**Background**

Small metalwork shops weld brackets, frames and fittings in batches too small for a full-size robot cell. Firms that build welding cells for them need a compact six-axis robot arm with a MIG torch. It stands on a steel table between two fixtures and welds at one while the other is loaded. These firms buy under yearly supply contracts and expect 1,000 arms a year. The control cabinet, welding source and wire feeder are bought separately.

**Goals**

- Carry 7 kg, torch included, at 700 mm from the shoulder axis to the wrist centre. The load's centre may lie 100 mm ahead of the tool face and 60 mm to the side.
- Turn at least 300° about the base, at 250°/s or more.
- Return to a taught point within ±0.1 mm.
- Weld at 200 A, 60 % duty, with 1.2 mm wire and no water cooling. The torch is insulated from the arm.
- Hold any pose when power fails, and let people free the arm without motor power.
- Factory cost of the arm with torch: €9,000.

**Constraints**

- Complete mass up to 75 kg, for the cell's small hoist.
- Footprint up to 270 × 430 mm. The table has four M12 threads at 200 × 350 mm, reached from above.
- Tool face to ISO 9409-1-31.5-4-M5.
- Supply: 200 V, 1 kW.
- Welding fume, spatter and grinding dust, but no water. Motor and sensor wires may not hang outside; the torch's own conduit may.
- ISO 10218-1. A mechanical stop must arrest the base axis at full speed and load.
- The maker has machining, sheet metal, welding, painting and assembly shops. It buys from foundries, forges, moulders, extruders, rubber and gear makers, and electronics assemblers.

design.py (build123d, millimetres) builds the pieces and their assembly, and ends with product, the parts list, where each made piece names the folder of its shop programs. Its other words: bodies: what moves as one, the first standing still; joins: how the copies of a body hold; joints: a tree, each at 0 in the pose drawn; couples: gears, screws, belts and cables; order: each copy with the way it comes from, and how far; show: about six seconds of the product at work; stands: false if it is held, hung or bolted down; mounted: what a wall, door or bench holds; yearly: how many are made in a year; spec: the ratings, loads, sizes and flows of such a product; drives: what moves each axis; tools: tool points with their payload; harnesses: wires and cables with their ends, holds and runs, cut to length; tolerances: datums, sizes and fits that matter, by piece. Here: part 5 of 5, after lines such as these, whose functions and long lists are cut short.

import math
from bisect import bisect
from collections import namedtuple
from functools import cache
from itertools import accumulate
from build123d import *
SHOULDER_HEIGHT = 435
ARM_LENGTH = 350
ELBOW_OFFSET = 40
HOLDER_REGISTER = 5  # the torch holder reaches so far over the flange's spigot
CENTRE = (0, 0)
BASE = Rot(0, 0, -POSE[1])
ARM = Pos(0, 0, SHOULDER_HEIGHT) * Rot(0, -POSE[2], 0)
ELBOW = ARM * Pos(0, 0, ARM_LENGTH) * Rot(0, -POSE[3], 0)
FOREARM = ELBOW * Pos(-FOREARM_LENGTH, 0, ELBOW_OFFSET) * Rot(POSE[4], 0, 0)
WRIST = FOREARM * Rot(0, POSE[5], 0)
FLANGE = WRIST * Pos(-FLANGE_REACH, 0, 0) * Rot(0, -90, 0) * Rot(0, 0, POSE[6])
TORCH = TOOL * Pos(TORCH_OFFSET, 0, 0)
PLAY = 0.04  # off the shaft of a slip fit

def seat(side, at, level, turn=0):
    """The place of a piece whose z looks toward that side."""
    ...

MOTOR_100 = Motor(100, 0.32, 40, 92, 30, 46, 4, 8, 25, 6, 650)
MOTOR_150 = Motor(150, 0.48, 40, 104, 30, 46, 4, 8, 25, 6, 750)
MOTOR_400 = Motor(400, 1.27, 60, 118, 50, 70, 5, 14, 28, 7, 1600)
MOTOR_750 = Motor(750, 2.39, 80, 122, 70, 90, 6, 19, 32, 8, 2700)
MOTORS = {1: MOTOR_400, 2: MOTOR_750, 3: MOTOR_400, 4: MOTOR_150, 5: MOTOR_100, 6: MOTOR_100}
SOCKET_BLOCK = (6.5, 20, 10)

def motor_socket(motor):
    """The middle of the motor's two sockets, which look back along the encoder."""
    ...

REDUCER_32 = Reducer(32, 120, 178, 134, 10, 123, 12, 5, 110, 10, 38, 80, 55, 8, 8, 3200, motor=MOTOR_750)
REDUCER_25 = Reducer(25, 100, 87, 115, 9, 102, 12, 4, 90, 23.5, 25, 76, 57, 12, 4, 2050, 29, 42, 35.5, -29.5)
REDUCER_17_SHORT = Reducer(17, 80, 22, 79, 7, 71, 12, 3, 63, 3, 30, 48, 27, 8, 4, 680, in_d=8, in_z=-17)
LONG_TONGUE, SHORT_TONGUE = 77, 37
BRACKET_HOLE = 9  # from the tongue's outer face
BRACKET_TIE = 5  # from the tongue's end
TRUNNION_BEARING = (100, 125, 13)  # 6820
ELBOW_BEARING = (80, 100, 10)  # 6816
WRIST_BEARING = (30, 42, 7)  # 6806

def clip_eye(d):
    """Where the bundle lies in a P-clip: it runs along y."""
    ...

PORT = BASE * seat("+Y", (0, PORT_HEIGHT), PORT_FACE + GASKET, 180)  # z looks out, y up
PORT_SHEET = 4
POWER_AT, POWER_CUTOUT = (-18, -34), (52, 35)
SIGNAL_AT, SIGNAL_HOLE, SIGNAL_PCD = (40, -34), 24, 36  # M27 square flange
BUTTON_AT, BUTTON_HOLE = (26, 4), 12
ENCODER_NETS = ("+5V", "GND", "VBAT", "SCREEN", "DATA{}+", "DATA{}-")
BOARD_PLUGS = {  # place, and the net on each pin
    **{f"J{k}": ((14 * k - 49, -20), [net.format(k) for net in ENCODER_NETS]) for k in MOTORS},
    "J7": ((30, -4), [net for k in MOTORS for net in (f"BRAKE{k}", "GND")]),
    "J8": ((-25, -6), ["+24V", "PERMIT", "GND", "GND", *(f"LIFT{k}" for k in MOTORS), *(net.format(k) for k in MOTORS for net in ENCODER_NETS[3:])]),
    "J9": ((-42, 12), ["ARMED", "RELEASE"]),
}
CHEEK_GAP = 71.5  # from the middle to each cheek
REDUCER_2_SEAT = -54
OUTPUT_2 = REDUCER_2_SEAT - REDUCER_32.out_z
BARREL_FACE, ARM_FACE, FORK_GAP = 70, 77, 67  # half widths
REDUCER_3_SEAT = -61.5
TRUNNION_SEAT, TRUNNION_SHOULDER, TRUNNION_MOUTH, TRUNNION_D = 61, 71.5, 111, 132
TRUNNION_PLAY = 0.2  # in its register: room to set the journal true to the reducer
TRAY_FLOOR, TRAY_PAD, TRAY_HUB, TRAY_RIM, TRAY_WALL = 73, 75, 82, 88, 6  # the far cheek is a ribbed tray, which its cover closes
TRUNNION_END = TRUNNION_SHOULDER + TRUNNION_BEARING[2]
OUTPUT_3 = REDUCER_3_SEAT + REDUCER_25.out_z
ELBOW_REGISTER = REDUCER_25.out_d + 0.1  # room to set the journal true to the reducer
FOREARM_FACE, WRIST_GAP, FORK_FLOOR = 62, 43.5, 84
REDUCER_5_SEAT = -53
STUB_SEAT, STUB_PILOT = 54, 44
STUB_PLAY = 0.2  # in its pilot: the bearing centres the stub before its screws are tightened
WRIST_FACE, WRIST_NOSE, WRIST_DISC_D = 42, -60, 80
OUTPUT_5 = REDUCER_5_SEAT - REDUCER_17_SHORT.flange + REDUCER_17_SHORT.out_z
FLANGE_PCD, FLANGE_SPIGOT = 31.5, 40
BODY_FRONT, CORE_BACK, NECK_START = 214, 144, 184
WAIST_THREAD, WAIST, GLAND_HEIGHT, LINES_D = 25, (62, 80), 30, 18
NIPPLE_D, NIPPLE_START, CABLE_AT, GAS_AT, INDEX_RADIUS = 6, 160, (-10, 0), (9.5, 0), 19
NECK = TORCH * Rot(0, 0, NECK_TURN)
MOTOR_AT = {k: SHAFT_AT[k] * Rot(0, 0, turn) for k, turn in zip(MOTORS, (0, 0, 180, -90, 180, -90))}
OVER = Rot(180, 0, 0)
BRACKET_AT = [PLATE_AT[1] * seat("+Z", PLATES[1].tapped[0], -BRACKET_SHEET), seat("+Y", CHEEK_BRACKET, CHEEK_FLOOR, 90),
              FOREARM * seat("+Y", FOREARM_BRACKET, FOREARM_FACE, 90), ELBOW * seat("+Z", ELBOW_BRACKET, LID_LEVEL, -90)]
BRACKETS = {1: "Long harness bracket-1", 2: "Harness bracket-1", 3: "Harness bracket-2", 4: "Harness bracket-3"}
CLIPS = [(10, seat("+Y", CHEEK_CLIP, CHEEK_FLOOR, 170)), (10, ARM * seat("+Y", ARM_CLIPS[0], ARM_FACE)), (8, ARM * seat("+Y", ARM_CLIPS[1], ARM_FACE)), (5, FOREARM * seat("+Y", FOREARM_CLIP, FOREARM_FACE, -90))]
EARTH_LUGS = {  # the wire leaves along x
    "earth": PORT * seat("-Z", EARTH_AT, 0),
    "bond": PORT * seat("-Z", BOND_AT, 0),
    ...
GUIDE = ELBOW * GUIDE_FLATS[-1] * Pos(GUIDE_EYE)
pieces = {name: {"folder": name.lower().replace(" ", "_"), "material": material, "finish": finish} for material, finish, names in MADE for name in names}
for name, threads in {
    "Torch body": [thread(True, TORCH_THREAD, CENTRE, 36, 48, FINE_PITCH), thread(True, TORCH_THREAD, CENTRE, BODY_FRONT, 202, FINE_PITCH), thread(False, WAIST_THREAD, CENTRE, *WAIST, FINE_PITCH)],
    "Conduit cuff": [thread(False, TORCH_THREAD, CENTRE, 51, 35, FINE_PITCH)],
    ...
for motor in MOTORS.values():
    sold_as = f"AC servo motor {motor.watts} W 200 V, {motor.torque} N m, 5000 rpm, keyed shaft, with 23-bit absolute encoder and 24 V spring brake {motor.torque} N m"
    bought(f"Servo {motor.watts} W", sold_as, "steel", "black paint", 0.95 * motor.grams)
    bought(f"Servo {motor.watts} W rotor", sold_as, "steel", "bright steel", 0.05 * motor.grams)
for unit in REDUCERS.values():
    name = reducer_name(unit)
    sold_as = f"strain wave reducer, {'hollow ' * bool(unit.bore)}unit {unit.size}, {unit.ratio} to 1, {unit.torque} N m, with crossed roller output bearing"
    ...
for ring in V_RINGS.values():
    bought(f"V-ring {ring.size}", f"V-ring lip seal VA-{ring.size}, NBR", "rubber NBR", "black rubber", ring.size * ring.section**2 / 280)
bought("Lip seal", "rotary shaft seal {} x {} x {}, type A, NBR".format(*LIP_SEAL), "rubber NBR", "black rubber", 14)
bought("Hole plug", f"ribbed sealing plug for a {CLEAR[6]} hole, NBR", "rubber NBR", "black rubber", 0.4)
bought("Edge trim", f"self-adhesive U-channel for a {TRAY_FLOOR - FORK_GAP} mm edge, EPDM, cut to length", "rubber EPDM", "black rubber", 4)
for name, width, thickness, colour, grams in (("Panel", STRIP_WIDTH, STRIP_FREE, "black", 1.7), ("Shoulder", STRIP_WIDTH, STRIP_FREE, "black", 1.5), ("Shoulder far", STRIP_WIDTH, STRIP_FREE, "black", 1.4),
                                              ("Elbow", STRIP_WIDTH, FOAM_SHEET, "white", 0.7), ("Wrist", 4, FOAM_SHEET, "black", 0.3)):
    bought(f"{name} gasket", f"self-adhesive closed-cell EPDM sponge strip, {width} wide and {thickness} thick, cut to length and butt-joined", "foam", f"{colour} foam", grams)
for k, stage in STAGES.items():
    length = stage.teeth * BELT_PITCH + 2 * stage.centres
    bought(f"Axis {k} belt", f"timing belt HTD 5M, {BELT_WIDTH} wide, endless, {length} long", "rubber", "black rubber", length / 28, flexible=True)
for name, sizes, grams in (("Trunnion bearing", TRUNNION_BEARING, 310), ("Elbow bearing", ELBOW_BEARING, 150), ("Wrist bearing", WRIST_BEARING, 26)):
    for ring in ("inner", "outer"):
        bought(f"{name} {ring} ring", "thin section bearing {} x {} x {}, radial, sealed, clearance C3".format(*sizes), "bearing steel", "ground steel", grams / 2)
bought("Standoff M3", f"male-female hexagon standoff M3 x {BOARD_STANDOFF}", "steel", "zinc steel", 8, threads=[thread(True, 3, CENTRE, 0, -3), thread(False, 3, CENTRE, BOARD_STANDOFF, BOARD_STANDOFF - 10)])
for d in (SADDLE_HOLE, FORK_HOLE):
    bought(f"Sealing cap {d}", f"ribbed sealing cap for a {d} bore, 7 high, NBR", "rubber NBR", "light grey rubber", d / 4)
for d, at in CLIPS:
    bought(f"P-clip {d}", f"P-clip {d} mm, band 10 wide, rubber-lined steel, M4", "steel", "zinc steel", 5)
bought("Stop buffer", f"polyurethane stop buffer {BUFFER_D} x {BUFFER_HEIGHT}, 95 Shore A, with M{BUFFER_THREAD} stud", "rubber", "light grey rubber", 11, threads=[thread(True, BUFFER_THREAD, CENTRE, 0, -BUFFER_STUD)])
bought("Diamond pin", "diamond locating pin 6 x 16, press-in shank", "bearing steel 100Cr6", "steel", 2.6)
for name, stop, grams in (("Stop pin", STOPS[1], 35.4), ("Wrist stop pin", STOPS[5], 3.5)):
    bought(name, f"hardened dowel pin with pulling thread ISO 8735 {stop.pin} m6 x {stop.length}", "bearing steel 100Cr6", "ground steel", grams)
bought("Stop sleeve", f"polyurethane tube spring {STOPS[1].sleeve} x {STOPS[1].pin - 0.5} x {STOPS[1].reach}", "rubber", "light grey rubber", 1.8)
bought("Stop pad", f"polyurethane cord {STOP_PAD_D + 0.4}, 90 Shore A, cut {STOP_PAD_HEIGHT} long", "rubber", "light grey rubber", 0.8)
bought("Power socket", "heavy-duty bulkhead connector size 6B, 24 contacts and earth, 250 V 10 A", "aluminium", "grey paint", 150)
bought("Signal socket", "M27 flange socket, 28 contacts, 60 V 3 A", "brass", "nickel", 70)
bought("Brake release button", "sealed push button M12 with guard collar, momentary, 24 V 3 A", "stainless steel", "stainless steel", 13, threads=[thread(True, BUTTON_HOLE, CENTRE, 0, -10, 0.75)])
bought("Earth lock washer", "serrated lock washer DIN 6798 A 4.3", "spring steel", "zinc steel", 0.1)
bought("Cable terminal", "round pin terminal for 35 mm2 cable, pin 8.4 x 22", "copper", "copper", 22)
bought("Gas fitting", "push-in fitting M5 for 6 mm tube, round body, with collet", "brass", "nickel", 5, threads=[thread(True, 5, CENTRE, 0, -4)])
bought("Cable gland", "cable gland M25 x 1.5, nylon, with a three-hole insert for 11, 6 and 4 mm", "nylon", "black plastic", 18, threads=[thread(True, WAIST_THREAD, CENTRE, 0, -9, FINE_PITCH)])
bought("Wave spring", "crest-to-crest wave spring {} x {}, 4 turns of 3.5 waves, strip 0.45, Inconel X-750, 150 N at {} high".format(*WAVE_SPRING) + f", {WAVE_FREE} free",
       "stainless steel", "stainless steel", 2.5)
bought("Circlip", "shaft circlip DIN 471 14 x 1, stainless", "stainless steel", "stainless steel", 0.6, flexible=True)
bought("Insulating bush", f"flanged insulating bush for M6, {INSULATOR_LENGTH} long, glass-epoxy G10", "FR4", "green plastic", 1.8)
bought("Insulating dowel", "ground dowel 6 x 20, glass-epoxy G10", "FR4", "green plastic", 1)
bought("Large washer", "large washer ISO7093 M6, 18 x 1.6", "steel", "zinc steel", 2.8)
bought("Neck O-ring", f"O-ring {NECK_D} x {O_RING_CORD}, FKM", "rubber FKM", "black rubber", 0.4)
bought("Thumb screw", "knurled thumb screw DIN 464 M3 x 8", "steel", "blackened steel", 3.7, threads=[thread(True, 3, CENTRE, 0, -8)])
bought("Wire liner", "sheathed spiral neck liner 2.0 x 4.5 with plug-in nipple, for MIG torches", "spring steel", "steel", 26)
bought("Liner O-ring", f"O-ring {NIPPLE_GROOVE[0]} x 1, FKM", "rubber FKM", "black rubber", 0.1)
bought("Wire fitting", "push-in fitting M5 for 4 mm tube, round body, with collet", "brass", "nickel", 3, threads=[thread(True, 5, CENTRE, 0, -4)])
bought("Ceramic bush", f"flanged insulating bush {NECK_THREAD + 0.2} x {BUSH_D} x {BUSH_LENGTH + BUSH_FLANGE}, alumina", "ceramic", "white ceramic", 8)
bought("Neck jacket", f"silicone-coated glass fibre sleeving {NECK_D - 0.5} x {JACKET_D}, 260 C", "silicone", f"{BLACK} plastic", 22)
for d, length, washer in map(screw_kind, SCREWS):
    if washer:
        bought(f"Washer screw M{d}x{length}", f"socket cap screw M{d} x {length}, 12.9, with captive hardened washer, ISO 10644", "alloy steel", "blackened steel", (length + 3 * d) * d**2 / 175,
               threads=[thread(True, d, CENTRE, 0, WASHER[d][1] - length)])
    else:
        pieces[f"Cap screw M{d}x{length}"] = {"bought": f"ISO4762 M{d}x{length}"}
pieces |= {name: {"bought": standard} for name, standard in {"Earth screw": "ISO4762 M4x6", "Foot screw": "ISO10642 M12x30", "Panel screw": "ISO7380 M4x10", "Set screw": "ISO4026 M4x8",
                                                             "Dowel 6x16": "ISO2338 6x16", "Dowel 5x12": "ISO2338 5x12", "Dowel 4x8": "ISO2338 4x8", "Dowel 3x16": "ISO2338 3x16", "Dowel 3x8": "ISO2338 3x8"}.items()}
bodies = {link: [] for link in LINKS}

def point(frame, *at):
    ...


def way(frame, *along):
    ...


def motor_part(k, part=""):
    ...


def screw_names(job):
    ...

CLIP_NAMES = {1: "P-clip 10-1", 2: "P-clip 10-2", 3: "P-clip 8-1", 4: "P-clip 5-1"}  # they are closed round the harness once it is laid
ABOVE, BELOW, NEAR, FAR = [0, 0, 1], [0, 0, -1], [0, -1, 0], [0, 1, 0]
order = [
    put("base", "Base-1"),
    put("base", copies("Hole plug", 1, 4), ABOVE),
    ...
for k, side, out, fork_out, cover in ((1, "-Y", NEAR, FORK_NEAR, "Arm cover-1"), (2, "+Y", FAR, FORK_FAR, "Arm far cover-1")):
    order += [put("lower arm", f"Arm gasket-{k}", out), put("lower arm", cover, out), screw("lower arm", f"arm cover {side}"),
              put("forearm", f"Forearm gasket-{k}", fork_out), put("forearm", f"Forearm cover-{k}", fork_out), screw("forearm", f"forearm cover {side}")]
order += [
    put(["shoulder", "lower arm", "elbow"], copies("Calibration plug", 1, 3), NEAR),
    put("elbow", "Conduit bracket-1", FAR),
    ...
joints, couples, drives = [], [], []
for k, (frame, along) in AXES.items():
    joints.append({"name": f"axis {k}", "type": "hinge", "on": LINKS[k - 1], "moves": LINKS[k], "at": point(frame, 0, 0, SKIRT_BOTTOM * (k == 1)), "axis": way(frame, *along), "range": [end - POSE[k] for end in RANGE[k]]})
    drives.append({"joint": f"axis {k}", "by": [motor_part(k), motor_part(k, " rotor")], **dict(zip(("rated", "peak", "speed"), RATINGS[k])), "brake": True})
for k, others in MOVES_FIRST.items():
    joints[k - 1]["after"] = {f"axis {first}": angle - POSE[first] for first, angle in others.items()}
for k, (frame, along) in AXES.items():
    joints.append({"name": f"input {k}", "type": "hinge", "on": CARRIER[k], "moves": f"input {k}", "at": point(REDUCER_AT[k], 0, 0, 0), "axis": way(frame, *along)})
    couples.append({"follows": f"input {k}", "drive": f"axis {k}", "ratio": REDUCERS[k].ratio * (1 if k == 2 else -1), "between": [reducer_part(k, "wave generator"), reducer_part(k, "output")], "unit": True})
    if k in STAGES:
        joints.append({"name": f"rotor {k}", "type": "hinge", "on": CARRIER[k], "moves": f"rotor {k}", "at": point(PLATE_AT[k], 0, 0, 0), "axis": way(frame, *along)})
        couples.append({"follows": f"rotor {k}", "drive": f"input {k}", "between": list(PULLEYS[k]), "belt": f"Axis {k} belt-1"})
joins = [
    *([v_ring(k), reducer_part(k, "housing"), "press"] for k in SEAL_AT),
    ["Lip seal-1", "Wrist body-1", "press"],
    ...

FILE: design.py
# ---------------------------------------------------------------- wiring
# The cabinet takes 200 to 240 V, 1 kVA, and holds the six servo drives, the 24 V supply and the two-channel stop circuit.
# Rail                Source                                     Load                            Way
# U, V, W of an axis  its drive: 200 V, three times rated peak   4.4, 2.6, 1.6 or 1.1 A          power socket, a 600 V Micro-Fit plug that carries only these and PE
# +24V, 0.5 A         cabinet, fused on the board                converter                       signal socket, J8
# PERMIT, 24 V 2.5 A  the cabinet's service key switch           release button, six brakes      signal socket, J8, fuse, J9
# LIFT1 to 6, 24 V    each drive's brake relay, 1 A              brake, 0.3 A, clamped at 40 V   signal socket, J8, J7, GH plug at the motor
# +5V, 1 A            converter on the board                     six encoders, 0.08 A each       J1 to J6, GH plug
# VBAT, 3.6 V         lithium cell on the board                  the encoders' turn counters     J1 to J6, GH plug
# DATA1 to 6          each encoder, RS-485                       its drive's encoder input       screened pair, J1 to J6, J8, screened pair, signal socket
# SCREEN              the cabinet's earth bar                    each encoder's case             the pairs' drain wires, on a pin of every plug
# PE                  cabinet                                    each motor, and each link       power socket; a bonding wire from link to link; the wrist through motor 6
# The stop button opens both contactors ahead of the drives and drops the brake relays, so that the brakes close.
# The release button is dead until the key is turned, and the arm is slung before that.
PHASE_WIRES = {MOTOR_100: ("AWG24", 1.1), MOTOR_150: ("AWG24", 1.6), MOTOR_400: ("AWG22", 2.6), MOTOR_750: ("AWG20", 4.4)}
PHASES = {"U": "red", "V": "white", "W": "black"}
BRAKE_AMPS, ENCODER_AMPS = 0.3, 0.08
PLUG_OFFSETS = {"motor": 6.2, "encoder": -4}
MOTOR_PLUGS, INLINE_PLUGS = {"motor": "Micro-Fit 2x2", "encoder": "JST GH 8"}, {"motor": "Micro-Fit 2x2", "encoder": "DF11 2x4"}
LEADS = {2: "Motor 2 lead", 6: "Motor 6 lead"}  # these two motors lie out of reach, and come with leads to plugs under the far covers
INLINE_AT = {
    2: {"motor": ARM * seat("+Z", (34, TRAY_FLOOR + 5), 146, 90), "encoder": ARM * seat("+Z", (46, TRAY_FLOOR + 4), 146, 90)},
    6: {"motor": FOREARM * seat("+X", (FOREARM_FACE + 4, -20), 128), "encoder": FOREARM * seat("+X", (FOREARM_FACE + 3, -31), 128)},
}


def end(on, by, place, **more):
    return {"on": on, "by": by, "at": point(place, 0, 0, 0), "out": way(place), "row": way(place, 0, 1, 0), **more}


def pin_field(place, count, rows, pitch):
    columns = math.ceil(count / rows)
    return {str(k + 1): point(place, (k // rows - (columns - 1) / 2) * pitch, (k % rows - (rows - 1) / 2) * pitch, 0) for k in range(count)}


def hold(frame, at, along, **by):
    return {**by, "at": point(frame, *at), "along": way(frame, *along)}


def bracket_tie(k, bundle, tongue=SHORT_TONGUE):
    return hold(BRACKET_AT[k - 1], (BRACKET_HOLE + bundle / 2, 0, BRACKET_TIE - tongue), (0, 0, 1), tie=BRACKETS[k])


def clip_hold(k):
    d, at = CLIPS[k - 1]
    return hold(at * clip_eye(d), (0, 0, 0), (0, 1, 0), by=CLIP_NAMES[k], after=CLIP_NAMES[k])


def data_pair(k, start, finish, start_pin=4, finish_pin=4):
    cores = [[net.format(k), str(start_pin + n), str(finish_pin + n), colour, 0.02 * bool(n)] for n, (net, colour) in enumerate(zip(ENCODER_NETS[3:], ("drain", "blue", "white")))]
    return {"kind": "2x0.08 screened twisted pair robot cable with drain wire", "d": 2, "from": start, "to": finish, "cores": cores}


def axis_wires(k, power, brake, encoder):
    """The wires and the data pair to one motor's two plugs. Power and brake are an end and the pin before their first."""
    size, amps = PHASE_WIRES[MOTORS[k]]
    pin = lambda place, n: f"{place[0]}.{place[1] + n}"
    wires = [[f"{phase}{k}", pin(power, n), f"motor {k}.{n}", f"{size} PTFE flex 600 V {colour}", amps] for n, (phase, colour) in enumerate(PHASES.items(), 1)]
    wires += [["PE", pin(power, 4), f"motor {k}.4", f"{'AWG20' if k == 6 else size} PTFE flex green-yellow"]]
    wires += [[ENCODER_NETS[n - 1], f"{encoder}.{n}", f"encoder {k}.{n}", f"AWG28 PTFE flex {colour}", ENCODER_AMPS * (n < 3)] for n, colour in enumerate(("orange", "grey", "violet"), 1)]
    wires += [[net, pin(brake, n), f"encoder {k}.{6 + n}", f"AWG26 PTFE flex {colour}", BRAKE_AMPS] for n, net, colour in ((1, f"BRAKE{k}", "yellow"), (2, "GND", "blue"))]
    return wires, data_pair(k, encoder, f"encoder {k}")


def inline_end(k, kind, turn, mates, **more):
    return end("Arm cheek-1" if k == 2 else "Forearm-1", INLINE_PLUGS[kind], INLINE_AT[k][kind] * turn, mates=mates, **more)


def motor_lead(k, holds, runs):
    """The leads leave the front of the motor's terminal block."""
    outlet = MOTOR_AT[k] * motor_socket(MOTORS[k]) * Pos(0, 0, -SOCKET_BLOCK[2]) * OVER
    ends = {f"{kind} plug": inline_end(k, kind, Rot(0, 180, 0), f"Arm.{kind} {k}", fitted_in_place=True) for kind in INLINE_PLUGS}
    for (kind, y), count in zip(PLUG_OFFSETS.items(), (4, 8)):
        ends[f"{kind} {k}"] = end(motor_part(k), "lead", outlet * Pos(0, y / 2), pins=pin_field(outlet * Pos(0, y / 2) * Rot(0, 0, 90), count, 2, 1.6))
    wires, pair = axis_wires(k, ("motor plug", 0), ("encoder plug", 6), "encoder plug")
    return {"name": LEADS[k], "after": screw_names("output 6")[0], "ends": ends, "holds": holds, "runs": runs, "wires": wires, "cables": [pair]}


POWER_BACK, SIGNAL_BACK, BUTTON_BACK = (PORT * seat("-Z", at, PORT_SHEET - depth) for at, depth in ((POWER_AT, 12), (SIGNAL_AT, 12), (BUTTON_AT, 15)))
arm_ends = {
    "power": end("Power socket-1", "ferrule", POWER_BACK, pins=pin_field(POWER_BACK, 25, 4, 6)),
    **{name: end(f"Earth screw-{k}", "ring M4", at * Rot(0, 90, 0), row=way(at), after=f"Earth screw-{k}") for k, (name, at) in enumerate(EARTH_LUGS.items(), 1)},
    **{f"J{k}": {"board": "Interface board-1", "ref": f"J{k}", "keyed": "numbered sleeves and stepped lengths"} for k in range(1, 8)},
}
for k in MOTORS:
    for kind, y in PLUG_OFFSETS.items():
        socket = MOTOR_AT[k] * motor_socket(MOTORS[k]) * Pos(0, y)
        arm_ends[f"{kind} {k}"] = inline_end(k, kind, Rot(), f"{LEADS[k]}.{kind} plug") if k in LEADS else end(motor_part(k), MOTOR_PLUGS[kind], socket)
arm_sets = [axis_wires(k, ("power", 4 * k - 4), ("J7", 2 * k - 2), f"J{k}") for k in MOTORS]
bonded = [f"{name}.1" for name in EARTH_LUGS][1:]
bonding = [["PE", *pins, "AWG18 PTFE flex green-yellow"] for pins in (("power.25", "earth.1"), *zip(bonded, bonded[1:]))]
SIGNAL_WIRES = {"+24": ("AWG24 PTFE red", 0.2), "PER": ("AWG22 PTFE brown", 6 * BRAKE_AMPS), "GND": ("AWG24 PTFE blue", 1), "LIF": ("AWG26 PTFE yellow", BRAKE_AMPS)}
# The conduit swivels in the cuff and slides through the guide. Its loop to the wire feeder gives the length that axes 4 and 6 wind round the forearm.
TORCH_ENDS = [("current", "Cable terminal-1", "solder", CABLE_AT, 18), ("gas", "Gas fitting-1", "fitting", GAS_AT, 15), ("wire", "Wire fitting-1", "fitting", CENTRE, 15)]
CONDUIT_EXIT, CONDUIT_LEAN = (0.7, 2, 17), (-0.1, -0.3, 1)  # in the cuff's flared mouth it already bends toward the elbow
CONDUIT_ARCH = [(-360, -105, 95), (-315, -85, 105), (-260, -40, 125), (-205, 5, 140), (-145, 55, 140), (-95, 110, 125), (-50, 165, 100)]  # on the elbow
CONDUIT_TAIL = [[-80, 430, 825], [-20, 620, 795], [20, 840, 725], [50, 1000, 620], [75, 1085, 450], [100, 1045, 275], [125, 895, 155], [130, 710, 105], [115, 555, 75]]  # to the wire feeder

harnesses = [
    {
        "name": "Arm",
        "after": screw_names("output 6")[0],
        "ends": arm_ends,
        "holds": {
            "fan": hold(PORT, (0, -34, -87), (0, 0, 1)),
            "base": bracket_tie(1, 10, LONG_TONGUE),
            "shoulder": bracket_tie(2, 10),
            "cheek": clip_hold(1),
            "barrel": clip_hold(2),
            "arm": clip_hold(3),
            "elbow": bracket_tie(4, 7),
            "forearm": bracket_tie(3, 7),
        },
        # Across each axis the fine-stranded wires lie loose and greased in a braid, which takes the rubbing. The loop behind the fan lets the connector plate come 80 off.
        "runs": [
            ["earth", 50, "power"],
            ["bond", 125, point(PORT, 4, 2, -15), point(PORT, 0, -22, -33), "fan"],
            ["shoulder", 75, "shoulder earth"],
            ["arm", 75, point(ARM, 2, 86, 222), "arm earth"],
            ["elbow", 80, point(ELBOW, 8, 20, 58), "elbow earth"],
            ["forearm", 100, point(FOREARM, 145, 66, 14), "forearm earth"],
            ["power", 85, "fan"],
            *([f"J{k}", length, "fan"] for k, length in enumerate((75, 70, 65, 65, 70, 75, 85), 1)),
            ["base", 100, point(BASE, -12, -6, 45), point(BASE, -22, -6, 18), "motor 1"],
            ["base", 125, point(BASE, -12, 6, 45), point(BASE, -22, 8, 20), "encoder 1"],
            {"via": ["fan", 195, point(BASE, 14, 66, 68), point(BASE, 40, 30, 48), point(BASE, 34, -4, 33), point(BASE, 8, -8, 32), point(BASE, -4, -1, 46), "base"], "cover": "ties"},
            {"via": ["base", 330, [0, 0, 150], [0, 0, 238], [8, 4, 286], "shoulder", 95, [33, 80, 290], [27, 96, 315], "cheek",
                     280, [8, 98, 400], [0, 96, 435], point(ARM, 0, 76, 35), point(ARM, 0, 58, 47), point(ARM, 2, 40, 50), point(ARM, 6, 34, 70), point(ARM, 14, 52, 100), point(ARM, 18, 76, 114), "barrel",
                     110, "arm", 250, point(ARM, 4, 92, 320), point(ELBOW, 5, 60, 0), point(ELBOW, 35, 24, 8), point(ELBOW, 54, 4, 30), "elbow",
                     280, point(ELBOW, -90, 0, ELBOW_OFFSET), point(FOREARM, 178, -2, 0), point(FOREARM, 161, 9, 1), "forearm"], "cover": "braid"},
            ["barrel", 65, point(ARM, 26, 90, 168), "motor 2"],
            ["barrel", 75, point(ARM, 32, 90, 170), "encoder 2"],
            ["barrel", 115, point(ARM, 20, 70, 175), "motor 3"],
            ["barrel", 125, point(ARM, 28, 70, 178), "encoder 3"],
            ["elbow", 100, point(ELBOW, 48, 18, 52), point(ELBOW, 38, 28, 72), "motor 4"],
            ["elbow", 100, point(ELBOW, 46, 20, 50), point(ELBOW, 34, 28, 70), "encoder 4"],
            ["forearm", 65, point(FOREARM, 152, 52, -6), "motor 5"],
            ["forearm", 115, point(FOREARM, 148, 54, 2), "encoder 5"],
            ["forearm", 65, point(FOREARM, 158, 58, -8), "motor 6"],
            ["forearm", 75, point(FOREARM, 160, 60, -12), "encoder 6"],
        ],
        "wires": [*bonding, *(wire for wires, pair in arm_sets for wire in wires)],
        "cables": [pair for wires, pair in arm_sets],
    },
    motor_lead(2, {"pair": hold(ARM, (36, 40, 78), (0, 0, 1))}, [
        ["motor plug", 75, point(ARM, 31, 70, 112), "pair", 105, point(ARM, 52, 22, 30), "motor 2"],
        ["encoder plug", 85, point(ARM, 36, 70, 113), "pair", 110, point(ARM, 54, 22, 30), "encoder 2"],
    ]),
    motor_lead(6, {"fork": clip_hold(4), "pair": hold(WRIST, (6, 5, 26), (1, 0, 0))}, [
        ["motor plug", 41, "fork", 165, point(FOREARM, 30, 70, 0), point(FOREARM, 0, 48, 0), point(WRIST, -6, 26, 14), "pair", 26, "motor 6"],
        ["encoder plug", 52, "fork"],
        ["pair", 26, "encoder 6"],
    ]),
    {
        "name": "Signal link",
        "after": screw_names("board")[0],
        "ends": {"socket": end("Signal socket-1", "solder", SIGNAL_BACK, pins=pin_field(SIGNAL_BACK, 28, 5, 3)), "J8": {"board": "Interface board-1", "ref": "J8"}},
        "runs": [{"via": ["socket", 145, point(PORT, 46, -25, -63), point(PORT, 42, 5, -83), "J8"], "cover": "ties"}],
        "wires": [[net, f"socket.{n}", f"J8.{n}", *SIGNAL_WIRES[net[:3]]] for n, net in enumerate(BOARD_PLUGS["J8"][1], 1) if net[:3] in SIGNAL_WIRES],
        "cables": [data_pair(k, "socket", "J8", *[BOARD_PLUGS["J8"][1].index(f"DATA{k}+")] * 2) for k in MOTORS],
    },
    {
        "name": "Release button",
        "after": screw_names("board")[0],
        "ends": {"button": end("Brake release button-1", "solder", BUTTON_BACK, pitch=4), "J9": {"board": "Interface board-1", "ref": "J9"}},
        "runs": [["button", 90, point(PORT, 55, 15, -31), point(PORT, 56, 28, -53), "J9"]],
        "wires": [[net, f"button.{n}", f"J9.{n}", "AWG24 PTFE red", 6 * BRAKE_AMPS] for n, net in enumerate(BOARD_PLUGS["J9"][1], 1)],
    },
    {
        "name": "Torch cable",
        "after": "Conduit cuff-1",  # cable and hoses are drawn through the body and joined to the core; it slides home, and the gland is tightened
        "ends": {**{name: end(on, by, NECK * seat("-Z", at, CORE_BACK - length), after=on) for name, on, by, at, length in TORCH_ENDS},
                 "feeder": {"by": "open", "at": [110, 450, 26], "out": way(Rot(30, 0, 0), *FAR)}},
        "holds": {"gland": hold(TORCH, (0, 0, WAIST[0] - GLAND_HEIGHT + 9), (0, 0, 1), by="Cable gland-1", after="@core"), "cuff": hold(TORCH, CONDUIT_EXIT, CONDUIT_LEAN, by="Conduit cuff-1")},
        "runs": [["current", 86, "gland"], ["gas", 91, "gland"], ["wire", 89, "gland"], ["gland", 24.2, "cuff"],
                 {"via": ["cuff", 2450, *(point(ELBOW, *at) for at in CONDUIT_ARCH), point(GUIDE, 0, 0, 0), *CONDUIT_TAIL, "feeder"], "cover": "conduit 32"}],
        "cables": [{"kind": "1x35 welding robot cable", "d": 11, "from": "feeder", "to": "current"},  # 220 A at 60 % duty
                   {"kind": "PU hose 6x4", "d": 6, "from": "feeder", "to": "gas"},  # shielding gas
                   {"kind": "PTFE hose 4x2", "d": 4, "from": "feeder", "to": "wire"}],  # welding wire
    },
]


def fits(datum, position, *seats_):
    """A piece's datum face, the zone of position, and its register and bearing seats: a point on the axis, diameter and grade."""
    return {"general": "ISO 2768-mK", "datums": [datum], "features": [{"at": at, "d": d, "size": grade, "position": position, "ra": 1.6} for at, d, grade in seats_]}


# On axes 2, 3 and 5 a ball bearing stands opposite the reducer's own. Trunnion, elbow and wrist are shifted in their registers, whose play covers these zones,
# until the bearing's seat runs true to the reducer within 0.02 on a dial gauge. The bearing then centres the cheek or stub, which is screwed down where it lies.
tolerances = {
    "Shoulder": fits([0, CHEEK_GAP, 250], 0.03, ([0, OUTPUT_2 + 1, SHOULDER_HEIGHT], REDUCER_32.out_d, "H7")),
    "Shoulder cheek": fits([0, CHEEK_GAP, 250], 0.04, ([0, CHEEK_GAP + 5, SHOULDER_HEIGHT], TRUNNION_BEARING[1], "H7")),
    "Lower arm": fits([-20, FORK_GAP, 110], 0.06, ([0, REDUCER_2_SEAT + 5, 0], REDUCER_32.body, "H7"), ([0, TRUNNION_SEAT + 3, 0], TRUNNION_D, "H7"), ([0, REDUCER_3_SEAT - 5, ARM_LENGTH], REDUCER_25.body, "H7")),
    "Trunnion": fits([0, TRUNNION_D / 2 - 5, TRUNNION_SEAT], 0.03, ([0, 0, TRUNNION_SEAT + 3], TRUNNION_D - TRUNNION_PLAY, "h6"), ([0, 0, TRUNNION_END - 5], TRUNNION_BEARING[0] + 0.02, "h6")),
    "Arm cheek": fits([-20, FORK_GAP, 110], 0.03, ([0, FORK_GAP + 5, ARM_LENGTH], ELBOW_BEARING[1], "H7")),
    "Elbow housing": fits([0, OUTPUT_3, 35], 0.06, ([0, OUTPUT_3 - 1, 0], ELBOW_REGISTER, "H7"), ([0, FORK_GAP + 5, 0], ELBOW_BEARING[0] + 0.02, [-0.02, 0.015])),
    "Forearm": fits([0, REDUCER_5_SEAT, 38], 0.04, ([0, REDUCER_5_SEAT + 5, 0], REDUCER_17_SHORT.body, "H7"), ([0, STUB_SEAT - 5, 0], STUB_PILOT, "H7")),
    "Wrist body": fits([0, OUTPUT_5, 20], 0.02, ([0, OUTPUT_5 - 1, 0], REDUCER_17_SHORT.out_d, "H7"), ([0, WRIST_FACE - 3, 0], WRIST_BEARING[1] - 0.03, "H6")),
    "Wrist stub": fits([0, 26, STUB_SEAT], 0.03, ([0, 0, STUB_SEAT - 5], STUB_PILOT - STUB_PLAY, "h8"), ([0, 0, 39], WRIST_BEARING[0] - 0.02, "h6")),
    "Tool flange": fits([0, 12, 0], 0.06, ([0, 0, -3], FLANGE_SPIGOT - PLAY / 2, "js8")),
    "Flange adapter": fits([0, 12, HOLDER_REGISTER], 0.06, ([0, 0, 3], FLANGE_SPIGOT, "H7")),
    "together": [["Shoulder", "Shoulder cheek"], ["Lower arm", "Arm cheek"]],
}

SEAM_POINTS = [(-5.3, -2.6, 3.5, 8.2, 3.6, 5.2), (-11.1, -4.8, 6.2, 15.7, 7.5, 9.5), (-17.3, -6.4, 8.2, 22.7, 11.8, 13), (-23.8, -7.3, 9.4, 29.2, 16.4, 15.6)]
AIR_MOVES = [(0.5, (-27.6, -20.7, 10.5, 46.7, 17.6, 35.4)), (0.9, (-95, -25, -10, -20, -40, 10)), (1.5, (80, -15, -5, -43, -60, -25)), (0.6, (80, 8, -8, -43, -50, -25)), (1, (0, 0, 0, 0, 0, 0))]
show = [{"move": {f"axis {k}": angle for k, angle in enumerate(angles, 1)}, "seconds": seconds, "steady": angles in SEAM_POINTS} for seconds, angles in [*((0.5, at) for at in SEAM_POINTS), *AIR_MOVES]]

product = {
    "name": "Six-axis welding robot arm",
    "yearly": 1000,
    "pieces": pieces,
    "bodies": bodies,
    "joins": joins,
    "joints": joints,
    "couples": couples,
    "drives": drives,
    "tools": [{"on": "Tool flange-1", "at": point(FLANGE, 0, 0, 0), "payload_kg": 7}],
    "harnesses": harnesses,
    "tolerances": tolerances,
    "order": order,
    "show": show,
    "stands": False,
    "mounted": ["Stand plate-1"],  # by four M12 bolts that belong to the table, all from above
    "spec": {"grams": 64700, "volts": 200, "watts": 1000},
}
